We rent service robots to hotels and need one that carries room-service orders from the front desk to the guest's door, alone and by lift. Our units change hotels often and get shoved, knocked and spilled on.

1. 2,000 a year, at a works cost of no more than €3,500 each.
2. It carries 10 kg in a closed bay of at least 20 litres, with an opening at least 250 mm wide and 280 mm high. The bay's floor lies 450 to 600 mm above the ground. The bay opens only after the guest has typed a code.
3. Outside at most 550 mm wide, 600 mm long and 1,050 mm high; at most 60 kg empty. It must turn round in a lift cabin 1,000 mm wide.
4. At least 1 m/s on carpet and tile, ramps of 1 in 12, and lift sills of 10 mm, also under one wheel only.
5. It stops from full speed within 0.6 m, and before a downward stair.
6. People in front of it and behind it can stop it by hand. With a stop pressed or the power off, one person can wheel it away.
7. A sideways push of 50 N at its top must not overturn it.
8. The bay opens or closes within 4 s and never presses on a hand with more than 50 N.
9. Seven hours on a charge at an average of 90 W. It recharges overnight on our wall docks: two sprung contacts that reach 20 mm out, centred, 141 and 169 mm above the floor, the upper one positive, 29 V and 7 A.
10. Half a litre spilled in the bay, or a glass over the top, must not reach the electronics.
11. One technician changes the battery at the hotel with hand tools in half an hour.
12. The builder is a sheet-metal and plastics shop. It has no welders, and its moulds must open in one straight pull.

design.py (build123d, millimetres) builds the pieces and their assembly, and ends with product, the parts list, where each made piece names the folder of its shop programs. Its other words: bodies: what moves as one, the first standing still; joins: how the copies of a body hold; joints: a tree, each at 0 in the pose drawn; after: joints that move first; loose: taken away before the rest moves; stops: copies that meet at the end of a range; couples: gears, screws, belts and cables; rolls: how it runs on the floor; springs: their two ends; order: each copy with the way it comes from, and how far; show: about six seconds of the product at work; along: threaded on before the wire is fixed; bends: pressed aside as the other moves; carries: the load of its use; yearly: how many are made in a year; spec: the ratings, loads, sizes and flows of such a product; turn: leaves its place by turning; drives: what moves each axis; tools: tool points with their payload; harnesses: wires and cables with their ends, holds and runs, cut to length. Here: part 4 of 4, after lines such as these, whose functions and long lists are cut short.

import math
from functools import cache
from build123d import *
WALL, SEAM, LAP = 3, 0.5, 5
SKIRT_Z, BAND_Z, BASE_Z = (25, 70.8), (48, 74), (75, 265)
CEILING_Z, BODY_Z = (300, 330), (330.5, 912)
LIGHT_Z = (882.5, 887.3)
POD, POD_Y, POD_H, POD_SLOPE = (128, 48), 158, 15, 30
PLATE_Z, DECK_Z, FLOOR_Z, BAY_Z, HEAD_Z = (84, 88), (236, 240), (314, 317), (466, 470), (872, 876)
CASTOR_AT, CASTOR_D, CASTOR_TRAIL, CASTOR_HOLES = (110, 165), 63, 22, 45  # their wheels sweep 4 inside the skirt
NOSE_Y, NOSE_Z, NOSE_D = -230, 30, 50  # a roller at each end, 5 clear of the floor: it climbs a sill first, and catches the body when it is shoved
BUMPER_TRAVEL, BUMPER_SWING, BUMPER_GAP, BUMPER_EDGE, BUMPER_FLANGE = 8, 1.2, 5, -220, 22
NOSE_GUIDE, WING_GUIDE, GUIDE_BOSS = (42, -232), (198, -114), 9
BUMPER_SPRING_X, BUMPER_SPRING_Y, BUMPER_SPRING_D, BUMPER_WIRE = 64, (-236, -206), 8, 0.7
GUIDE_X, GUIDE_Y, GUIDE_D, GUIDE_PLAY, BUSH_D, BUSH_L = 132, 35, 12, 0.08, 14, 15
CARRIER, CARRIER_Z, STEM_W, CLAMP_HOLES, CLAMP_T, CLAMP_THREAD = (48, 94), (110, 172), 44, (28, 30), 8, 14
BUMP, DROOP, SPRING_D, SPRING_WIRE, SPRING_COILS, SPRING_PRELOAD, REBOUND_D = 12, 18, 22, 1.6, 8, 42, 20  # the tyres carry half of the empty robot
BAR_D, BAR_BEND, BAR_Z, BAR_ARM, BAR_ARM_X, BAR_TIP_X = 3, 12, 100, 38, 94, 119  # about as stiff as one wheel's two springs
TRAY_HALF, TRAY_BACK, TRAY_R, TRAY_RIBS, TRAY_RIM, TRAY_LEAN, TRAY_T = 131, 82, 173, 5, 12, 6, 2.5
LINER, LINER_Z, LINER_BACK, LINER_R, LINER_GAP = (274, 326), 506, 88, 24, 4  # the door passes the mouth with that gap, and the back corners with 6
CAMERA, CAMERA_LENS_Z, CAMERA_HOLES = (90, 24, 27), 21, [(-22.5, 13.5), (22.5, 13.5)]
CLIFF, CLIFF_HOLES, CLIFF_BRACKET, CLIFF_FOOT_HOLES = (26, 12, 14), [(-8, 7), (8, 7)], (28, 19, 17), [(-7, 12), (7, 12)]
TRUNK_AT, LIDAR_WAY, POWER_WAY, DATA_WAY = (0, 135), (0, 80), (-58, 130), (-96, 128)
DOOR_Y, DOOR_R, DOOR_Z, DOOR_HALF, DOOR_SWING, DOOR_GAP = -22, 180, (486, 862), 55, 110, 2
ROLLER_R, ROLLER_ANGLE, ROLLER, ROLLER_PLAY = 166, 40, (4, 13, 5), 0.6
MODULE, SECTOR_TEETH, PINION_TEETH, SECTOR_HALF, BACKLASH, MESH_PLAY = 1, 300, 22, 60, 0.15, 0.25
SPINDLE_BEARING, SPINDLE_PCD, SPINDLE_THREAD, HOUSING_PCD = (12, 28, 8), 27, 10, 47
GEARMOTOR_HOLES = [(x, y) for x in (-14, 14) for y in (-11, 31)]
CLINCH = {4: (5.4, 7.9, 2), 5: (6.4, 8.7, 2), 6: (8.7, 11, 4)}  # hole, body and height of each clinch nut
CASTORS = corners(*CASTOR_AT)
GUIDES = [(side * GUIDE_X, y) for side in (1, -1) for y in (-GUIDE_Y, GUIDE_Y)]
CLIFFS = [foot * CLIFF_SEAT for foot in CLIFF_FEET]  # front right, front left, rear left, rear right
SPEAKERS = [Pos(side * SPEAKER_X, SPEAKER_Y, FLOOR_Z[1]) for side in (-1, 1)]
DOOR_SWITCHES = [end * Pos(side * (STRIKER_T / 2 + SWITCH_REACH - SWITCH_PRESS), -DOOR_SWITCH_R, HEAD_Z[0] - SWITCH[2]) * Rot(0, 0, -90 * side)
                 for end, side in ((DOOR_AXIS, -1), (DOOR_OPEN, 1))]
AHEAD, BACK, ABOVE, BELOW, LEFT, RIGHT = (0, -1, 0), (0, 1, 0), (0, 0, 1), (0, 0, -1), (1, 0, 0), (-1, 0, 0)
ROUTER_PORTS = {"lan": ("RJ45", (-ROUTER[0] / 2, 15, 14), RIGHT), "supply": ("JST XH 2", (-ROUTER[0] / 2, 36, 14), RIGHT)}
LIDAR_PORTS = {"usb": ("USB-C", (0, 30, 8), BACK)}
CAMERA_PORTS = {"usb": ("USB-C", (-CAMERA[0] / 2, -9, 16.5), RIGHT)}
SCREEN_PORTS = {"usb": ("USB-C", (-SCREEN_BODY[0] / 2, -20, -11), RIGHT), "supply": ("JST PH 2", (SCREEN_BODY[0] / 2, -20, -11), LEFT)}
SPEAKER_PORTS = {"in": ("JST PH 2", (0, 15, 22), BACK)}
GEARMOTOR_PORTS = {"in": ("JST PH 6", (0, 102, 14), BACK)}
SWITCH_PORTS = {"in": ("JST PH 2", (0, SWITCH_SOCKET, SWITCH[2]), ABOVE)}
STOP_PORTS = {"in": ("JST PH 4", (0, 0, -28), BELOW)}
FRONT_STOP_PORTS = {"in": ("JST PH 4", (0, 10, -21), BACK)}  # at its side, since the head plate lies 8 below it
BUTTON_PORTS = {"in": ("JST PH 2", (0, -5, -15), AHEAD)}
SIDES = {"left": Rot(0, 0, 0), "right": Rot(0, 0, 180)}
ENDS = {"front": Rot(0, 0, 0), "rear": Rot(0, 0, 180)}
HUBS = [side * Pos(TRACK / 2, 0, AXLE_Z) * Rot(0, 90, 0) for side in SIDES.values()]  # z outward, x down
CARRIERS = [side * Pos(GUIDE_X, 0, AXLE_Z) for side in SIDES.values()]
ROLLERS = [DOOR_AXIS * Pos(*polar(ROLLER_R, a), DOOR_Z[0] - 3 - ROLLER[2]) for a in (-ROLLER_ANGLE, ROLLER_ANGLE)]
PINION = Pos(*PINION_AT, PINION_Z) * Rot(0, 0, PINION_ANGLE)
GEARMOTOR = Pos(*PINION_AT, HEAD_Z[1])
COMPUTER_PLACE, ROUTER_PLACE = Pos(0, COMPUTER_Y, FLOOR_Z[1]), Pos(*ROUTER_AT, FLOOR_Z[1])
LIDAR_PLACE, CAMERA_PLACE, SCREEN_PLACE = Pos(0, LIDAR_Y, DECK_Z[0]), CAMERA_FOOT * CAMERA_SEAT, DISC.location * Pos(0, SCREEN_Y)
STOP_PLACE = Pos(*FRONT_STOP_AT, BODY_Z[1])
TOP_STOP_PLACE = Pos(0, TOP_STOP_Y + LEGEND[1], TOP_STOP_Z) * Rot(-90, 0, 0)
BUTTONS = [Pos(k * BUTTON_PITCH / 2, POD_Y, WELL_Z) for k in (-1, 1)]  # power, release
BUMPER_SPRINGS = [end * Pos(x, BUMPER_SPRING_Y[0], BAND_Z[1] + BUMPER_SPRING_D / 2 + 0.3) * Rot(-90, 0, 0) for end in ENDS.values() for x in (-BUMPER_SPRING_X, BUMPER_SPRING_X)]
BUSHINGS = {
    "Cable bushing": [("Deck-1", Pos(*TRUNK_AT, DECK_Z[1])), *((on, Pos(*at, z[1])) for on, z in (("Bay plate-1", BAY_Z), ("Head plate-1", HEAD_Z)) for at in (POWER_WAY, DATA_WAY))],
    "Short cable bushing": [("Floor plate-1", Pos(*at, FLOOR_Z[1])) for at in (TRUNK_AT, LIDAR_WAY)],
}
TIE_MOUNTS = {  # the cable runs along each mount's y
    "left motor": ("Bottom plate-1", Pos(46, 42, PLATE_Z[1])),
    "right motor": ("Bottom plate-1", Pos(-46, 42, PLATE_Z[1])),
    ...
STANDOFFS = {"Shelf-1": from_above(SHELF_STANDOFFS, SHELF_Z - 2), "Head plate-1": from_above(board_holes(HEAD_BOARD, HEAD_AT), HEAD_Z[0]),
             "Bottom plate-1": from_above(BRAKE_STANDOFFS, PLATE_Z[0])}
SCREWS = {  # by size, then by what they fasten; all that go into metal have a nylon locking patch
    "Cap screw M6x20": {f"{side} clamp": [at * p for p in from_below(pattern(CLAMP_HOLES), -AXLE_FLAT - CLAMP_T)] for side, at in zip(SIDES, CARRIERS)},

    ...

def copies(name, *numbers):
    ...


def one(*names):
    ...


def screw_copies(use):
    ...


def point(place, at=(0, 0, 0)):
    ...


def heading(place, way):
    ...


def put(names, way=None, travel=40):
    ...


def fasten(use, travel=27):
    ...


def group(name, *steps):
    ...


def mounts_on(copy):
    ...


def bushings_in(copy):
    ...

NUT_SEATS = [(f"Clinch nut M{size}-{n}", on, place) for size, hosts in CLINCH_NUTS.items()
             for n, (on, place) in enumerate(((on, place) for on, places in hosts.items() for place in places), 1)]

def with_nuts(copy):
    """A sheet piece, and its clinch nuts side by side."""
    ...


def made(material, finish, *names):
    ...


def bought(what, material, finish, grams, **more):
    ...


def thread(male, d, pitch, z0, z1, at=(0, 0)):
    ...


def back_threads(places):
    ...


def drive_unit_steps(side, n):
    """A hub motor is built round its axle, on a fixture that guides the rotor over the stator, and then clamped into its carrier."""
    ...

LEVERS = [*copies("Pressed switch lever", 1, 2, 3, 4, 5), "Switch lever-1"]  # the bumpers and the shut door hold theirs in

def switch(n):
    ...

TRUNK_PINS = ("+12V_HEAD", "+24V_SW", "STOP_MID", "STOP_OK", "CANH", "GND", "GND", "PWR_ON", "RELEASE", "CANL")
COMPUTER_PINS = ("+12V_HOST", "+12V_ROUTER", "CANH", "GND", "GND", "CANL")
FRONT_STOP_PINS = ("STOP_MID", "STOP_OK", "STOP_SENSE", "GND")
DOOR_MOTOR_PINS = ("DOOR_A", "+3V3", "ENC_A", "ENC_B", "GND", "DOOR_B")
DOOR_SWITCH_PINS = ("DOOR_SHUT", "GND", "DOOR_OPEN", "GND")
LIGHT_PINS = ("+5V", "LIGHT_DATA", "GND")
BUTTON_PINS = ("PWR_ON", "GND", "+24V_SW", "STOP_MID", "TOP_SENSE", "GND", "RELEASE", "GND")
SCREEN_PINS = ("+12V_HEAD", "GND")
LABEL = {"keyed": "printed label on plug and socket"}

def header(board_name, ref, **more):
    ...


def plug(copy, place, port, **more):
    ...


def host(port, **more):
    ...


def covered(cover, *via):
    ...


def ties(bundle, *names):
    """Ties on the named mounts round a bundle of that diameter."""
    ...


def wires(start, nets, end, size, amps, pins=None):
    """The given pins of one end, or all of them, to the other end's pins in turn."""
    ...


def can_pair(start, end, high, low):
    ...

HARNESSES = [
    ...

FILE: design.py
    {"name": "Lidar cable", "after": "@deck",
     "ends": {"lidar": plug("Lidar-1", LIDAR_PLACE, LIDAR_PORTS["usb"]), "host": host("lidar", after="Computer-1", **LABEL)},
     "holds": ties(3.5, "lidar front", "lidar rear"),
     "runs": [["lidar", 52, "lidar front", 67, "lidar rear", 245, [0, 80, 275], [*LIDAR_WAY, 318], [-3, 45, 348], "host"]],
     "cables": [{"kind": "USB cable", "d": 3.5, "from": "lidar", "to": "host", "amps": 0.5}]},
    {"name": "Computer supply", "after": "Computer-1",
     "ends": {"board": header("Power", "J5"), "host": host("supply"), "router": plug("Router-1", ROUTER_PLACE, ROUTER_PORTS["supply"])},
     "holds": ties(5.8, "computer"),
     "runs": [covered("braid", "board", 260, [6, 129, 240], [6, 129, 318], [20, 100, 340], "computer"), ["computer", 95, "host"],
              covered("twisted", "computer", 135, [50, 18, 350], [80, 50, 340], "router")],
     "wires": wires("board", COMPUTER_PINS, "host", "AWG22", 2.7, (1, 4)) + wires("board", COMPUTER_PINS, "router", "AWG22", 0.4, (2, 5)),
     "cables": can_pair("board", "host", ("3", "3"), ("6", "4"))},
    {"name": "LAN cable", "after": "Computer-1",
     "ends": {"host": host("lan"), "router": plug("Router-1", ROUTER_PLACE, ROUTER_PORTS["lan"])},
     "runs": [["host", 80, [58, 16, 336], "router"]],
     "cables": [{"kind": "Cat6", "d": 3.6, "from": "host", "to": "router"}]},
    *({"name": f"{side.title()} speaker lead", "after": "Computer-1",
       "ends": {"host": host(f"{side} speaker", **LABEL), "speaker": plug(f"Speaker-{n}", SPEAKERS[n - 1], SPEAKER_PORTS["in"], **LABEL)},
       "runs": [covered("twisted", "host", 60, point(SPEAKERS[n - 1], (0, 36, 42)), "speaker")],
       "wires": wires("host", (f"{side.upper()}_AUDIO_P", f"{side.upper()}_AUDIO_N"), "speaker", "AWG26", 0.9)} for side, n in (("right", 1), ("left", 2))),
    {"name": "Trunk", "after": "@head",
     "ends": {"power": header("Power", "J4"), "head": header("Head", "J1"), "stop board": header("Power", "J6"),
              "stop": plug("Front stop button-1", STOP_PLACE, FRONT_STOP_PORTS["in"], **LABEL)},
     "holds": ties(7.2, "trunk low", "trunk middle", "trunk high"),
     "runs": [covered("braid", "power", 430, [-3, 140, 240], [-3, 140, 318], [*POWER_WAY, 468], "trunk low", 122, "trunk middle", 122, "trunk high",
                      140, [-58, 135, 872], [-50, 116, 892], "head"),
              covered("sleeve", "stop board", 435, [8, 108, 200], [-10, 135, 238], [-10, 135, 318], [-50, 130, 468], "trunk low"),
              covered("sleeve", "trunk high", 350, [-64, 126, 872], [-80, 95, 890], [-116, 0, 883], [-122, -60, 883], [-130, -96, 890], "stop")],
     "wires": [w for w in wires("power", TRUNK_PINS, "head", "AWG24", 0.5) if not w[0].startswith("CAN")] + wires("stop board", FRONT_STOP_PINS, "stop", "AWG26", 0.1),
     "cables": can_pair("power", "head", ("5", "5"), ("10", "10"))},
    {"name": "Head USB cables", "after": "@head",
     "ends": {"camera plug": plug("Depth camera-1", CAMERA_PLACE, CAMERA_PORTS["usb"], **LABEL), "screen plug": plug("Touchscreen-1", SCREEN_PLACE, SCREEN_PORTS["usb"], **LABEL),
              **{f"{name} host": host(name, **LABEL) for name in ("camera", "screen")}},
     "holds": ties(7, "data floor", "data low", "data middle", "data high", "data top") | ties(3.5, "camera"),
     "runs": [["camera host", 74, "data floor"], ["screen host", 84, "data floor"],
              ["data floor", 295, [-90, 115, 370], [*DATA_WAY, 468], "data low", 122, "data middle", 122, "data high", 190, [-96, 133, 872], [-112, 95, 897], "data top"],
              ["data top", 132, "camera", 165, [-152, -125, 883], [-118, -165, 885], "camera plug"], ["data top", 160, [-150, -45, 896], "screen plug"]],
     "cables": [{"kind": "USB cable", "d": 3.5, "from": f"{name} host", "to": f"{name} plug", "amps": 0.5} for name in ("camera", "screen")]},
    {"name": "Door motor lead", "after": "@head",
     "ends": {"board": header("Head", "J2"), "motor": plug("Door gearmotor-1", GEARMOTOR, GEARMOTOR_PORTS["in"])},
     "runs": [["board", 130, [60, 35, 905], [115, 15, 893], "motor"]],
     "wires": wires("board", DOOR_MOTOR_PINS, "motor", "AWG26", 0.4)},
    {"name": "Door switch leads", "after": "@head",
     "ends": {"board": header("Head", "J3", **LABEL), **{end: plug(f"Microswitch-{5 + k}", DOOR_SWITCHES[k], SWITCH_PORTS["in"], **LABEL) for k, end in enumerate(("shut", "open"))}},
     "holds": ties(2, "door shut", "door open"),
     "runs": [covered("twisted", "board", 100, [-32, 2, 899], "door shut", 90, [-32, -115, 890], "shut"), covered("twisted", "board", 120, [5, 55, 904], "door open", 65, [90, 52, 890], "open")],
     "wires": wires("board", DOOR_SWITCH_PINS, "shut", "AWG26", 0.01, (1, 2)) + wires("board", DOOR_SWITCH_PINS, "open", "AWG26", 0.01, (3, 4))},
    {"name": "Light lead", "after": "@body front",
     "ends": {"board": header("Head", "J4"), "strip": {"on": "Light strip-1", "by": "lead", "at": [-70, -201, sum(LIGHT_Z) / 2], "out": BACK, "row": LEFT}},
     "holds": ties(2.2, "light"),
     "runs": [covered("twisted", "board", 140, [-56, 2, 899], "light", 105, [-70, -172, 895], "strip")],
     "wires": wires("board", LIGHT_PINS, "strip", "AWG26", 0.4)},
    {"name": "Button leads", "after": "@head",
     "ends": {"board": header("Head", "J5"), "power": plug("Power button-1", BUTTONS[0], BUTTON_PORTS["in"], **LABEL),
              "stop": plug("Top stop button-1", TOP_STOP_PLACE, STOP_PORTS["in"], **LABEL), "release": plug("Release button-1", BUTTONS[1], BUTTON_PORTS["in"], **LABEL)},
     "holds": ties(2.9, "top stop"),
     "runs": [["board", 115, [20, 105, 898], [-10, 125, 890], "power"], ["board", 120, [50, 100, 898], [28, 130, 890], "release"],
              covered("sleeve", "board", 65, [-6, 90, 900], "top stop", 145, [-48, 134, 874], [-40, 140, 850], [-12, 160, 850], "stop")],
     "wires": [w for end, pins in (("power", (1, 2)), ("stop", (3, 4, 5, 6)), ("release", (7, 8))) for w in wires("board", BUTTON_PINS, end, "AWG26", 0.5, pins)]},
    {"name": "Screen supply", "after": "@head",
     "ends": {"board": header("Head", "J6", **LABEL), "screen": plug("Touchscreen-1", SCREEN_PLACE, SCREEN_PORTS["supply"], **LABEL)},
     "runs": [covered("twisted", "board", 150, [55, 10, 900], [105, -35, 900], "screen")],
     "wires": wires("board", SCREEN_PINS, "screen", "AWG24", 0.5)},
]

WHITE, BLACK, GLOSS, FRAME_PAINT = "#f1f0ea plastic", "black plastic", "#08080c plastic", "dark grey paint"
CASTOR = "swivel castor 63 mm, polyurethane tread, ball race, 40 kg"
HUB_MOTOR = "frameless outer-rotor motor 24 V 150 W, 5.5 N m, with Hall sensors, 4096-count encoder and thermistor"
GEARMOTOR_TYPE = "DC motor 24 V 8 W with self-locking worm gear 50:1, 85 rpm, 0.25 N m, and Hall encoder"
MICROSWITCH = "lever microswitch 30 V 0.1 A with socket"
SCREEN_TYPE = "7 inch open-frame touchscreen, 1024 x 600 pixels, with its own computer, 12 V 6 W"
ROUTER_TYPE = "4G and WLAN router 12 V 4 W with two aerials"
FOUR, PAIRS = (1, 2, 3, 4), list(zip(SIDES, (1, 2)))

product = {
    "name": "Hotel delivery robot",
    "yearly": 2000,
    "pieces": {
        **made("ABS", WHITE, "Front base shell", "Rear base shell", "Slot floor", "Slot ceiling", "Front body shell", "Rear body shell"),
        **made("PC-ABS", GLOSS, "Door", "Door frame", "Top cover", "Button cover"),
        **made("ABS", BLACK, "Skirt"),
        **made("ABS", "#3c3e42 plastic", "Bumper"),
        **made("ABS", "light grey plastic", "Bay liner"),
        **made("PP", "grey plastic", "Drip tray"),
        **made("PC", "#35e08a plastic", "Light diffuser"),
        **made("PC", GLOSS, "Camera window"),
        **made("PC", "#55565c plastic", "Top inlay"),
        **made("PC-ABS V0", BLACK, "Contact block"),
        **made("acetal (POM)", "white plastic", "Door track", "Door sector", "Bar block", "Battery rail"),
        **made("mild steel S235", FRAME_PAINT, "Bottom plate", "Floor plate", "Riser", "Rear panel"),
        **made("mild steel S235", "zinc steel", "Leg", "Upright", "Shell bracket", "Door arm", "Axle clamp", "Rotor ring"),
        **made("steel DC01", "zinc steel", "Battery guard", "Battery stop", "Shelf", "Camera bracket", "Cliff bracket"),
        **made("aluminium 5052-H32", "aluminium", "Deck", "Lidar plate", "Bay plate", "Head plate"),
        **made("aluminium 6061-T6", "aluminium", "Base post", "Pillar", "Wheel carrier", "Bearing housing"),
        **made("aluminium 6061-T6", "black anodised aluminium", "Slot post"),
        **made("aluminium A380", "aluminium", "Hub cover"),
        **made("steel C45", "chrome", "Guide"),
        **made("steel C45", "blackened steel", "Axle"),
        **made("free-cutting steel 11SMnPb30", "blackened steel", "Door spindle"),
        **made("brass C360", "brass", "Door pinion"),
        **made("brass C260", "nickel", "Charging contact"),
        **made("spring steel", "steel", "Suspension spring", "Bumper spring", "Anti-roll bar"),
        **made("rubber NR", "black rubber", "Tyre", "Rebound ring", "Bump sleeve", "Door buffer", "Lead seal", "Port grommet"),
        **made("foam", "black foam", "Battery pad"),
        **made("FR4", "green plastic", "Power board", "Motion board", "Brake board", "Head board"),
        "Castor plate": bought(CASTOR, "steel", "zinc steel", 140),
        "Castor fork": bought(CASTOR, "steel", "zinc steel", 135),
        "Castor wheel": bought(CASTOR, "polyurethane", "dark grey plastic", 90),
        "Nose bracket": bought("fixed castor 50 mm", "steel", "blackened steel", 110),
        "Nose roller": bought("fixed castor 50 mm", "polyurethane", "dark grey plastic", 48),
        "Hub motor stator": bought(HUB_MOTOR, "steel", "copper", 1250),
        "Hall and encoder board": bought(HUB_MOTOR, "FR4", "green plastic", 12),
        "Hub motor magnets": bought(HUB_MOTOR, "steel", "nickel", 180),
        "Encoder pole ring": bought("magnetised pole ring 52 x 43 x 6", "ferrite", BLACK, 16),
        "Stator key": bought("parallel key DIN 6885 A 5x5x10", "steel", "steel", 2),
        "Guide bush": bought("steel-backed plain bush with PTFE lining, 12 x 14 x 15", "steel", "steel", 4),
        "Bar bush": bought("steel-backed plain bush with PTFE lining, 3 x 4.5 x 6", "steel", "steel", 0.4),
        "Battery": bought("lithium-ion battery pack 24 V 30 Ah with BMS protection, 25 A fuse, thermistor and pull handle", "ABS", "#2a4f9c plastic", 6000),
        "Servo driver": bought("dual hub servo driver 24 V, 2 x 15 A, CAN, with 24 V quick-stop input", "aluminium", "black anodised aluminium", 450),
        "Computer": bought("fanless navigation computer 12 V 20 W with CAN and audio amplifier", "aluminium", "black anodised aluminium", 1100),
        "Router": bought(ROUTER_TYPE, "steel", FRAME_PAINT, 220),
        "Aerial": bought(ROUTER_TYPE, "ABS", BLACK, 12),
        "Lidar": bought("2D lidar scanner, 25 m, USB 5 V 2.5 W", "PC", GLOSS, 190),
        "Depth camera": bought("stereo depth camera, USB 5 V 2 W", "aluminium", "aluminium", 75, threads=back_threads(CAMERA_HOLES)),
        "Cliff sensor": bought("infrared time-of-flight distance sensor 0.1 to 2 m, 100 Hz, 5 V 40 mA, with analogue output and socket", "ABS", BLACK, 6, threads=back_threads(CLIFF_HOLES)),
        "Touchscreen": bought(SCREEN_TYPE, "PC", GLOSS, 200),
        "Touch panel": bought(SCREEN_TYPE, "glass", "#cfe6f2 plastic", 120),
        "Speaker": bought("boxed speaker 4 ohm 3 W", "ABS", BLACK, 110),
        "Sonar": bought("ultrasonic range sensor 40 kHz, 5 V 15 mA, with built-in step-up driver and echo detector, in rubber sleeve", "rubber", "black rubber", 12),
        "Light strip": bought("addressable RGB LED strip 5 V 2 W, self-adhesive", "polyimide", "white plastic", 6),
        "Door gearmotor": bought(GEARMOTOR_TYPE, "zinc", "zinc steel", 260, threads=[thread(False, 4, 0.7, 0, 8, at) for at in GEARMOTOR_HOLES]),
        "Gearmotor shaft": bought(GEARMOTOR_TYPE, "steel", "steel", 9),
        "Microswitch": bought(MICROSWITCH, "PBT", BLACK, 6),
        **{name: bought(MICROSWITCH, "stainless spring steel 301", "steel", 0.2, flexible=True) for name in ("Switch lever", "Pressed switch lever")},
        "Front stop button": bought("emergency stop switch 22 mm, 2 NC, 24 V 2 A, with 40 mm mushroom, side socket and IP65 seal", "PA6", "#c01818 plastic", 40,
                                    threads=[thread(True, 22, 1, 0, -14)]),
        **{name: bought("panel nut M22x1", "brass", "nickel", 8, threads=[thread(False, 22, 1, 0, 4)]) for name in ("Front stop nut", "Top stop nut")},
        "Power button": bought("latching push switch 16 mm, 24 V 2 A", "stainless steel", "chrome", 14, threads=[thread(True, 16, 1, 0, -10)]),
        "Release button": bought("momentary push switch 16 mm, 24 V 2 A", "stainless steel", "chrome", 14, threads=[thread(True, 16, 1, 0, -10)]),
        "Top stop button": bought("emergency stop switch 22 mm, 2 NC, 24 V 2 A, with 40 mm mushroom", "PA6", "#c01818 plastic", 40, threads=[thread(True, 22, 1, 0, -14)]),
        "Top stop collar": bought("yellow backing disc 60 mm for a 22 mm hole", "PVC", "#f2c400 plastic", 3),
        "Roof seal": bought("self-adhesive closed-cell EPDM foam strip 3 x 2", "foam", "black foam", 1),
        "Button nut": bought("panel nut M16x1", "brass", "nickel", 3, threads=[thread(False, 16, 1, 0, 3)]),
        "Liner spacer": bought("hexagon spacer M4 x 36, tapped through", "steel", "zinc steel", 12, threads=[thread(False, 4, 0.7, 0, LINER_Z - BAY_Z[1])]),
        **{name: bought("spacer sleeve 4.1 x 6 x 3", "brass", "brass", 0.4) for name in ("Roller spacer", "Contact sleeve")},
        "Buffer sleeve": bought("spacer sleeve 4.1 x 6 x 8", "brass", "brass", 1),
        "Spindle washer": bought("wide washer ISO 7093, 5.3 x 15 x 1.2", "steel", "zinc steel", 1.5),
        "Cable bushing": bought("nylon snap-in grommet for a 32 mm hole in 4 mm plate", "PA6", BLACK, 2),
        "Short cable bushing": bought("nylon snap-in grommet for a 32 mm hole in 3 mm plate", "PA6", BLACK, 2),
        "Tie mount": bought("self-adhesive cable tie mount 18 x 18", "PA6", "white plastic", 0.7),
        **{f"{name} {ring}": {"bought": f"BEARING {size}"} for name, size in (("Hub bearing", 6003), ("Spindle bearing", 6001), ("Roller", 624)) for ring in ("inner", "outer")},
        **{size: {"bought": size.replace("Cap screw", "ISO4762").replace("Button screw", "ISO7380").replace("Countersunk screw", "ISO10642")} for size in SCREWS if " M" in size},
        "Tapping screw": {"bought": "TAPPING 4.2x13"},
        "Long tapping screw": {"bought": "TAPPING 4.2x25"},
        "Dowel": {"bought": "ISO2338 6x10"},
        "Set screw": {"bought": "ISO4026 M3x4"},
        "Roller nut": {"bought": "ISO10511 M4"},
        "Washer": {"bought": "ISO7089 M4"},
        **{f"Clinch nut M{size}": {"bought": f"CLINCH M{size}"} for size in CLINCH},
        "Standoff": {"bought": "STANDOFF M3x8"},
        "Magnet": {"bought": "MAGNET 5x1.5"},
    },
    "bodies": {
        "chassis": ["Bottom plate-1"],
        **{f"{side} carrier": [f"{name}-{n}" for name in ("Wheel carrier", "Bar bush", "Axle clamp", "Axle", "Lead seal", "Port grommet", "Stator key", "Hub motor stator", "Hall and encoder board")]
           + copies("Guide bush", *range(4 * n - 3, 4 * n + 1)) + copies("Hub bearing inner", 2 * n - 1, 2 * n) + screw_copies(f"{side} clamp")[0] for side, n in PAIRS},
        **{f"{side} wheel": [f"{name}-{n}" for name in ("Rotor ring", "Hub motor magnets", "Tyre", "Encoder pole ring")]
           + [c for k in (2 * n - 1, 2 * n) for c in (f"Hub cover-{k}", f"Hub bearing outer-{k}", *screw_copies(f"cover {k}")[0])] for side, n in PAIRS},
        **{f"castor fork {n}": [f"Castor fork-{n}"] for n in FOUR},
        **{f"castor wheel {n}": [f"Castor wheel-{n}"] for n in FOUR},
        "nose roller": ["Nose roller-1"],
        "tail roller": ["Nose roller-2"],
        "front bumper": ["Bumper-1"],
        "rear bumper": ["Bumper-2"],
        "door": one("Door", "Door arm", "Door sector", "Door spindle", "Spindle washer") + copies("Washer", *range(1, 9))
        + [c for name in ("Spindle bearing inner", "Roller inner", "Roller spacer", "Roller nut") for c in copies(name, 1, 2)]
        + [c for use in ("rollers", "spindle head", "spindle flange", "sector", "door") for c in screw_copies(use)[0]],
        "door pinion": one("Door pinion", "Gearmotor shaft", "Set screw"),
        **{f"door roller {n}": [f"Roller outer-{n}"] for n in (1, 2)},
        "button cover": ["Button cover-1", *copies("Magnet", 3, 4)],
    },
    "joins": [
        *([f"Guide bush-{k}", f"Wheel carrier-{(k + 3) // 4}", "press"] for k in range(1, 9)),
        *([f"Bump sleeve-{k}", f"Guide-{k}", "press"] for k in FOUR),
        *([f"Rebound ring-{k}", "Bottom plate-1", "glue"] for k in FOUR),
        *([f"{a}-{n}", f"{b}-{n}", how] for n in (1, 2) for a, b, how in (
            ("Lead seal", "Axle", "press"), ("Port grommet", "Axle", "glue"), ("Hub motor stator", "Axle", "glue"), ("Hub motor magnets", "Rotor ring", "glue"),
            ("Tyre", "Rotor ring", "overmould"), ("Bar bush", "Wheel carrier", "press"))),
        *([f"Encoder pole ring-{n}", f"Hub cover-{2 * n - 1}", "glue"] for n in (1, 2)),
        *([f"Hub bearing outer-{k}", f"Hub cover-{k}", "press"] for k in FOUR),
        ["Battery pad-1", "Battery stop-1", "glue"],
        ["Battery pad-2", "Battery guard-1", "glue"],
        *([f"Sonar-{k}", "Front base shell-1", "snap"] for k in (1, 2)),
        ["Door frame-1", "Front body shell-1", "glue"],
        ["Light diffuser-1", "Door frame-1", "glue"],
        ["Light strip-1", "Light diffuser-1", "glue"],
        ["Camera window-1", "Door frame-1", "glue"],
        ["Roof seal-1", "Top cover-1", "glue"],
        ["Top inlay-1", "Top cover-1", "glue"],
        ["Touchscreen-1", "Top cover-1", "glue"],  # by adhesive tape, like pads, light strip and tie mounts
        *([f"Magnet-{k}", "Top cover-1" if k < 3 else "Button cover-1", "glue"] for k in FOUR),
        *([f"Dowel-{k}", "Riser-1", "press"] for k in (1, 2)),
        ["Drip tray-1", "Bay liner-1", "rests"],
        *([f"{name}-{k + 1}", on, "snap"] for name, seats in BUSHINGS.items() for k, (on, _) in enumerate(seats)),
        *([f"Tie mount-{k + 1}", on, "glue"] for k, (on, _) in enumerate(TIE_MOUNTS.values())),
        *([f"Standoff-{k}", on, "press"] for k, on in enumerate((on for on, places in STANDOFFS.items() for _ in places), 1)),
        *([name, on, "press"] for name, on, _ in NUT_SEATS),  # nuts and standoffs clinch: the sheet flows into their knurl and undercut
    ],

    "joints": [  # a drive wheel goes below 0 only where the floor falls away under it
        *({"name": f"{side} suspension", "type": "slide", "on": "chassis", "moves": f"{side} carrier", "at": point(at, (0, GUIDE_Y, 60)), "axis": ABOVE,
           "range": [-DROOP, BUMP]} for side, at in zip(SIDES, CARRIERS)),
        *({"name": f"{side} wheel", "type": "hinge", "on": f"{side} carrier", "moves": f"{side} wheel", "at": point(at), "axis": LEFT} for side, at in zip(SIDES, HUBS)),
        *({"name": f"castor swivel {n}", "type": "hinge", "on": "chassis", "moves": f"castor fork {n}", "at": [x, y, 72], "axis": ABOVE} for n, (x, y) in zip(FOUR, CASTORS)),
        *({"name": f"castor wheel {n}", "type": "hinge", "on": f"castor fork {n}", "moves": f"castor wheel {n}", "at": [x, y + CASTOR_TRAIL, CASTOR_D / 2], "axis": LEFT}
          for n, (x, y) in zip(FOUR, CASTORS)),
        *({"name": name, "type": "hinge", "on": "chassis", "moves": name, "at": [0, end * NOSE_Y, NOSE_Z], "axis": LEFT} for name, end in (("nose roller", 1), ("tail roller", -1))),
        *({"name": f"{end} bumper", "type": "turn-slide", "on": "chassis", "moves": f"{end} bumper", "at": point(at, (0, NOSE_GUIDE[1], BAND_Z[1])), "axis": heading(at, BACK),
           "about": ABOVE, "range": {"slide": [0, BUMPER_TRAVEL], "turn": [-BUMPER_SWING, BUMPER_SWING]}, "after": {f"{end} bumper.slide": 1}} for end, at in ENDS.items()),
        {"name": "door", "type": "hinge", "on": "chassis", "moves": "door", "at": [0, DOOR_Y, HEAD_Z[1] + SPINDLE_BEARING[2]], "axis": ABOVE, "range": [0, DOOR_SWING]},
        {"name": "door pinion", "type": "hinge", "on": "chassis", "moves": "door pinion", "at": point(GEARMOTOR), "axis": ABOVE},
        *({"name": f"door roller {n}", "type": "hinge", "on": "door", "moves": f"door roller {n}", "at": point(at, (0, 0, ROLLER[2] / 2)), "axis": ABOVE} for n, at in zip((1, 2), ROLLERS)),
        {"name": "button cover", "type": "slide", "on": "chassis", "moves": "button cover", "at": [0, POD_Y, BODY_Z[1]], "axis": ABOVE, "range": [0, 40],
         "loose": True},  # it has no guide: two pairs of magnets hold it, and staff lift it off to reach the buttons
    ],
    "stops": [
        *({"joint": f"{side} suspension", "at": at, "between": [f"Wheel carrier-{n}", f"{stop}-{2 * n}"]}
          for side, n in PAIRS for at, stop in ((-DROOP, "Rebound ring"), (BUMP, "Bump sleeve"))),
        *({"joint": f"{end} bumper.slide", "at": at, "between": [f"Bumper-{n}", "Skirt-1"]} for end, n in zip(ENDS, (1, 2)) for at in (0, BUMPER_TRAVEL)),
        *({"joint": "door", "at": at, "between": ["Door sector-1", f"Door buffer-{n}"]} for at, n in ((0, 1), (DOOR_SWING, 2))),
    ],
    "couples": [{"follows": "door pinion", "drive": "door", "ratio": -SECTOR_TEETH / PINION_TEETH, "between": ["Door pinion-1", "Door sector-1"]}],
    "bends": [[lever, by] for lever, by in zip(LEVERS, ("Bumper-1", "Bumper-1", "Bumper-2", "Bumper-2", "Door sector-1", "Door sector-1"))],
    "springs": [
        *({"copy": f"Suspension spring-{k + 1}", "from": ["left carrier" if x > 0 else "right carrier", [x, y, CARRIER_Z[1]]], "to": ["chassis", [x, y, DECK_Z[0]]]}
          for k, (x, y) in enumerate(GUIDES)),
        {"copy": "Anti-roll bar-1", "from": ["left carrier", [BAR_TIP_X, 0, BAR_Z]], "to": ["right carrier", [-BAR_TIP_X, 0, BAR_Z]]},
        *({"copy": f"Bumper spring-{k + 1}", "from": ["front bumper" if k < 2 else "rear bumper", point(at)],
           "to": ["chassis", point(at, (0, 0, BUMPER_SPRING_Y[1] - BUMPER_SPRING_Y[0]))]} for k, at in enumerate(BUMPER_SPRINGS)),
    ],
    "rolls": {"along": AHEAD, "wheels": [[f"{side} wheel", f"Tyre-{n}"] for side, n in PAIRS] + [[f"castor wheel {n}", f"Castor wheel-{n}"] for n in FOUR]},
    "drives": [  # the driver holds the wheels and limits them to 1 m/s, and its quick stop is a ramp of 1.5 m/s2, or 0.5 on the way down a slope; without power their shorted windings brake them until the release button is held; the worm locks the door
        *({"joint": f"{side} wheel", "by": [f"Hub motor stator-{n}", f"Hub motor magnets-{n}"], "rated": 5.5, "peak": 12, "speed": 834} for side, n in PAIRS),
        {"joint": "door", "by": ["Door gearmotor-1", "Gearmotor shaft-1"], "rated": 3, "peak": 6, "speed": 37},
    ],
    "tools": [{"on": "Drip tray-1", "at": [0, (TRAY_BACK + DOOR_Y - TRAY_R) / 2, LINER_Z + WALL + TRAY_RIBS + TRAY_T], "payload_kg": 10}],
    "carries": [{"on": ["Drip tray-1"], "newtons": 100}],
    "harnesses": HARNESSES,
    "order": [
        *with_nuts("Bottom plate-1"),  # the robot is built on a stand
        put(copies("Standoff", *range(13, 17)), BELOW),
        put(copies("Battery rail", 1, 2), ABOVE),
        fasten("rails"),
        put(copies("Base post", *FOUR), ABOVE),
        fasten("post feet"),
        put(copies("Rebound ring", *FOUR) + copies("Bar block", 1, 2), ABOVE, 160),
        *(step for side, n in PAIRS for step in drive_unit_steps(side, n)),
        group("drives", put("Anti-roll bar-1"), put("@left drive", LEFT), put("@right drive", RIGHT)),
        put("@drives", ABOVE, 250),
        put(copies("Guide", *FOUR) + copies("Bar block", 3, 4), ABOVE, 160),
        fasten("guide feet"),
        put(copies("Washer", 9, 10, 11, 12), ABOVE),
        fasten("bar", 35),
        put(copies("Bump sleeve", *FOUR), ABOVE, 90),
        put(copies("Suspension spring", *FOUR), ABOVE, 100),
        *(put(switch(n), ABOVE) for n in FOUR),
        fasten("bumper switches"),
        put("Brake board-1", ABOVE, 160),
        fasten("brake board"),
        put(one("Servo driver") + mounts_on("Bottom plate-1"), ABOVE, 160),
        fasten("driver"),
        group("guard", *with_nuts("Battery guard-1"), put("Battery pad-2", AHEAD, 170), put(mounts_on("Battery guard-1"), ABOVE)),
        put("@guard", ABOVE, 160),
        fasten("guard"),
        group("shelf", put("Shelf-1"), put(copies("Standoff", *range(1, 9)), BELOW, 60), put(one("Power board", "Motion board") + mounts_on("Shelf-1"), ABOVE), fasten("base boards")),
        put("@shelf", ABOVE, 160),
        fasten("shelf"),
        group("panel", *with_nuts("Rear panel-1")),
        group("charging block", put("Contact block-1"), put(copies("Contact sleeve", *FOUR), BACK), put(copies("Charging contact", 1, 2), BACK), fasten("contacts"),
              put("@panel", AHEAD), fasten("block")),
        group("riser", *with_nuts("Riser-1"), put(copies("Dowel", 1, 2), ABOVE)),
        group("lidar", put("Lidar plate-1"), put("Lidar-1", ABOVE), fasten("lidar")),
        group("deck", *with_nuts("Deck-1"), put(copies("Slot post", 1, 2) + bushings_in("Deck-1") + mounts_on("Deck-1"), ABOVE),
              fasten("slot post feet"), put(copies("Shell bracket", 1, 2), BELOW), fasten("brackets"), put("@lidar", BELOW, 70), fasten("lidar plate"),
              put("@charging block", BELOW), fasten("panel")),
        put("@deck", ABOVE, 150),
        fasten("deck"),
        put("@riser", ABOVE, 80),
        fasten("riser feet"),
        put("Battery-1", AHEAD, 200),
        group("battery stop", put("Battery stop-1"), put("Battery pad-1", BACK)),
        put("@battery stop", AHEAD, 90),
        fasten("battery stop"),
        group("base front", put("Front base shell-1"), put(copies("Sonar", 1, 2), AHEAD)),
        put("@base front", AHEAD, 280),
        fasten("front base shell"),
        put("Slot floor-1", ABOVE, 90),
        fasten("slot floor"),
        *(group(f"leg {n}", *with_nuts(f"Leg-{n}")) for n in FOUR),
        group("floor", *with_nuts("Floor plate-1"), *(put(f"@leg {n}", ABOVE) for n in FOUR), fasten("leg feet"),
              put(bushings_in("Floor plate-1") + mounts_on("Floor plate-1"), ABOVE), put("Slot ceiling-1", BELOW), fasten("ceiling")),
        put("@floor", ABOVE),
        fasten("riser top"),
        fasten("slot post heads"),
        *(group(f"cliff {n}", put(f"Cliff bracket-{n}"), put(f"Cliff sensor-{n}", heading(at, AHEAD)), fasten(f"cliff sensor {n}")) for n, at in zip(FOUR, CLIFFS)),
        *(put(f"@cliff {n}", ABOVE, 160) for n in FOUR),
        fasten("cliff brackets"),
        put(["Router-1", *copies("Aerial", 1, 2)], ABOVE, 160),
        put(["Computer-1", *copies("Speaker", 1, 2)], ABOVE, 160),
        fasten("electronics"),
        *(group(f"upright {n}", *with_nuts(f"Upright-{n}")) for n in (1, 2)),
        group("bay frame", put("Bay plate-1"), *(put(f"@upright {n}", ABOVE) for n in (1, 2)),
              put(["Door track-1", *copies("Pillar", 1, 2), *copies("Liner spacer", *range(1, 7)), *bushings_in("Bay plate-1")], ABOVE),
              fasten("track"), fasten("upright feet"), fasten("pillar feet"), fasten("spacer feet"), put(mounts_on("Upright-1"), AHEAD)),
        put("@bay frame", ABOVE),
        fasten("leg heads"),
        put("Bay liner-1", ABOVE, 380),
        fasten("liner"),
        {"put": ["Drip tray-1"], "path": [[0, 0, 25], [0, -350, 0]]},
        group("door", put("Door arm-1"), put(one("Door sector", "Door spindle"), ABOVE), put(copies("Washer", *FOUR), ABOVE), fasten("sector"), fasten("spindle flange"),
              put("Door-1", BELOW), put(copies("Washer", 5, 6, 7, 8), BELOW, 20), fasten("door"),
              put(copies("Roller spacer", 1, 2), BELOW), *(put([f"Roller inner-{n}", f"Roller outer-{n}"], BELOW) for n in (1, 2)), fasten("rollers"), put(copies("Roller nut", 1, 2), ABOVE, 15)),
        {"put": ["@door"], "path": [[0, 0, 10], [0, -300, 0]]},
        group("door bearing", put("Bearing housing-1"), *(put([f"Spindle bearing inner-{n}", f"Spindle bearing outer-{n}"], BELOW) for n in (2, 1))),
        group("camera", put("Camera bracket-1"), put("Depth camera-1", heading(CAMERA_PLACE, AHEAD)), fasten("camera")),
        group("head", put("Head plate-1"), put(copies("Standoff", *range(9, 13)), BELOW), put("@door bearing", ABOVE), fasten("housing"),
              put(one("Door gearmotor", "Gearmotor shaft"), ABOVE), fasten("gearmotor"), put("Door pinion-1", BELOW), put("Set screw-1", heading(PINION, AHEAD), 12),
              put(switch(5), BELOW), put(switch(6), BELOW), fasten("door switches"), put(copies("Buffer sleeve", 1, 2), BELOW), put(copies("Door buffer", 1, 2), BELOW), fasten("buffers"),
              put(one("Head board") + bushings_in("Head plate-1") + mounts_on("Head plate-1"), ABOVE), fasten("head board"), put("@camera", ABOVE), fasten("camera bracket")),
        put("@head", ABOVE, 60),
        fasten("upright heads"),
        fasten("pillar heads"),
        put("Spindle washer-1", ABOVE),
        fasten("spindle head"),
        group("body front", put("Front body shell-1"), put("Door frame-1", BACK, 260), put("Camera window-1", AHEAD), put("Light diffuser-1", ABOVE), put("Light strip-1", BACK, 240)),
        put("@body front", AHEAD, 280),
        fasten("front shell low"),
        fasten("front shell high"),
        group("top", put("Top cover-1"), put("Roof seal-1", ABOVE), put(one("Touchscreen", "Touch panel"), ABOVE),
              put(one("Top inlay", "Power button", "Release button", "Front stop button") + copies("Magnet", 1, 2), ABOVE),
              put(copies("Button nut", 1, 2) + one("Front stop nut"), BELOW)),
        put("@top", ABOVE, 60),
        fasten("top cover"),
        group("body rear", put("Rear body shell-1"), put("Top stop collar-1", BACK), put("Top stop button-1", BACK), put("Top stop nut-1", AHEAD)),
        put("@body rear", BACK, 280),
        fasten("rear body shell"),
        put("Rear base shell-1", BACK, 280),
        fasten("rear base shell"),
        group("skirt", put("Skirt-1"), put(copies("Bumper", 1, 2), ABOVE, 50), put(copies("Bumper spring", *FOUR), ABOVE)),
        put("@skirt", BELOW, 110),
        fasten("skirt"),
        *(put([f"Castor plate-{n}", f"Castor fork-{n}", f"Castor wheel-{n}"], BELOW, 90) for n in FOUR),
        fasten("castors"),
        *(put([f"Nose bracket-{n}", f"Nose roller-{n}"], BELOW, 90) for n in (1, 2)),
        fasten("nose"),
        group("button cover", put("Button cover-1"), put(copies("Magnet", 3, 4), BELOW)),
        put("@button cover", ABOVE),
    ],
    "show": [
        {"move": {"roll": 600}, "seconds": 1.5},
        {"light": True, "seconds": 0.3},
        {"move": {"door": DOOR_SWING}, "seconds": 3},
        {"move": {"door": 0}, "seconds": 3},
        {"move": {"roll": 1000}, "seconds": 1},
    ],
    "spec": {"size": [492, 540, 937], "grams": 50000, "volts": 24, "watts": 90, "run_hours": 7},
}
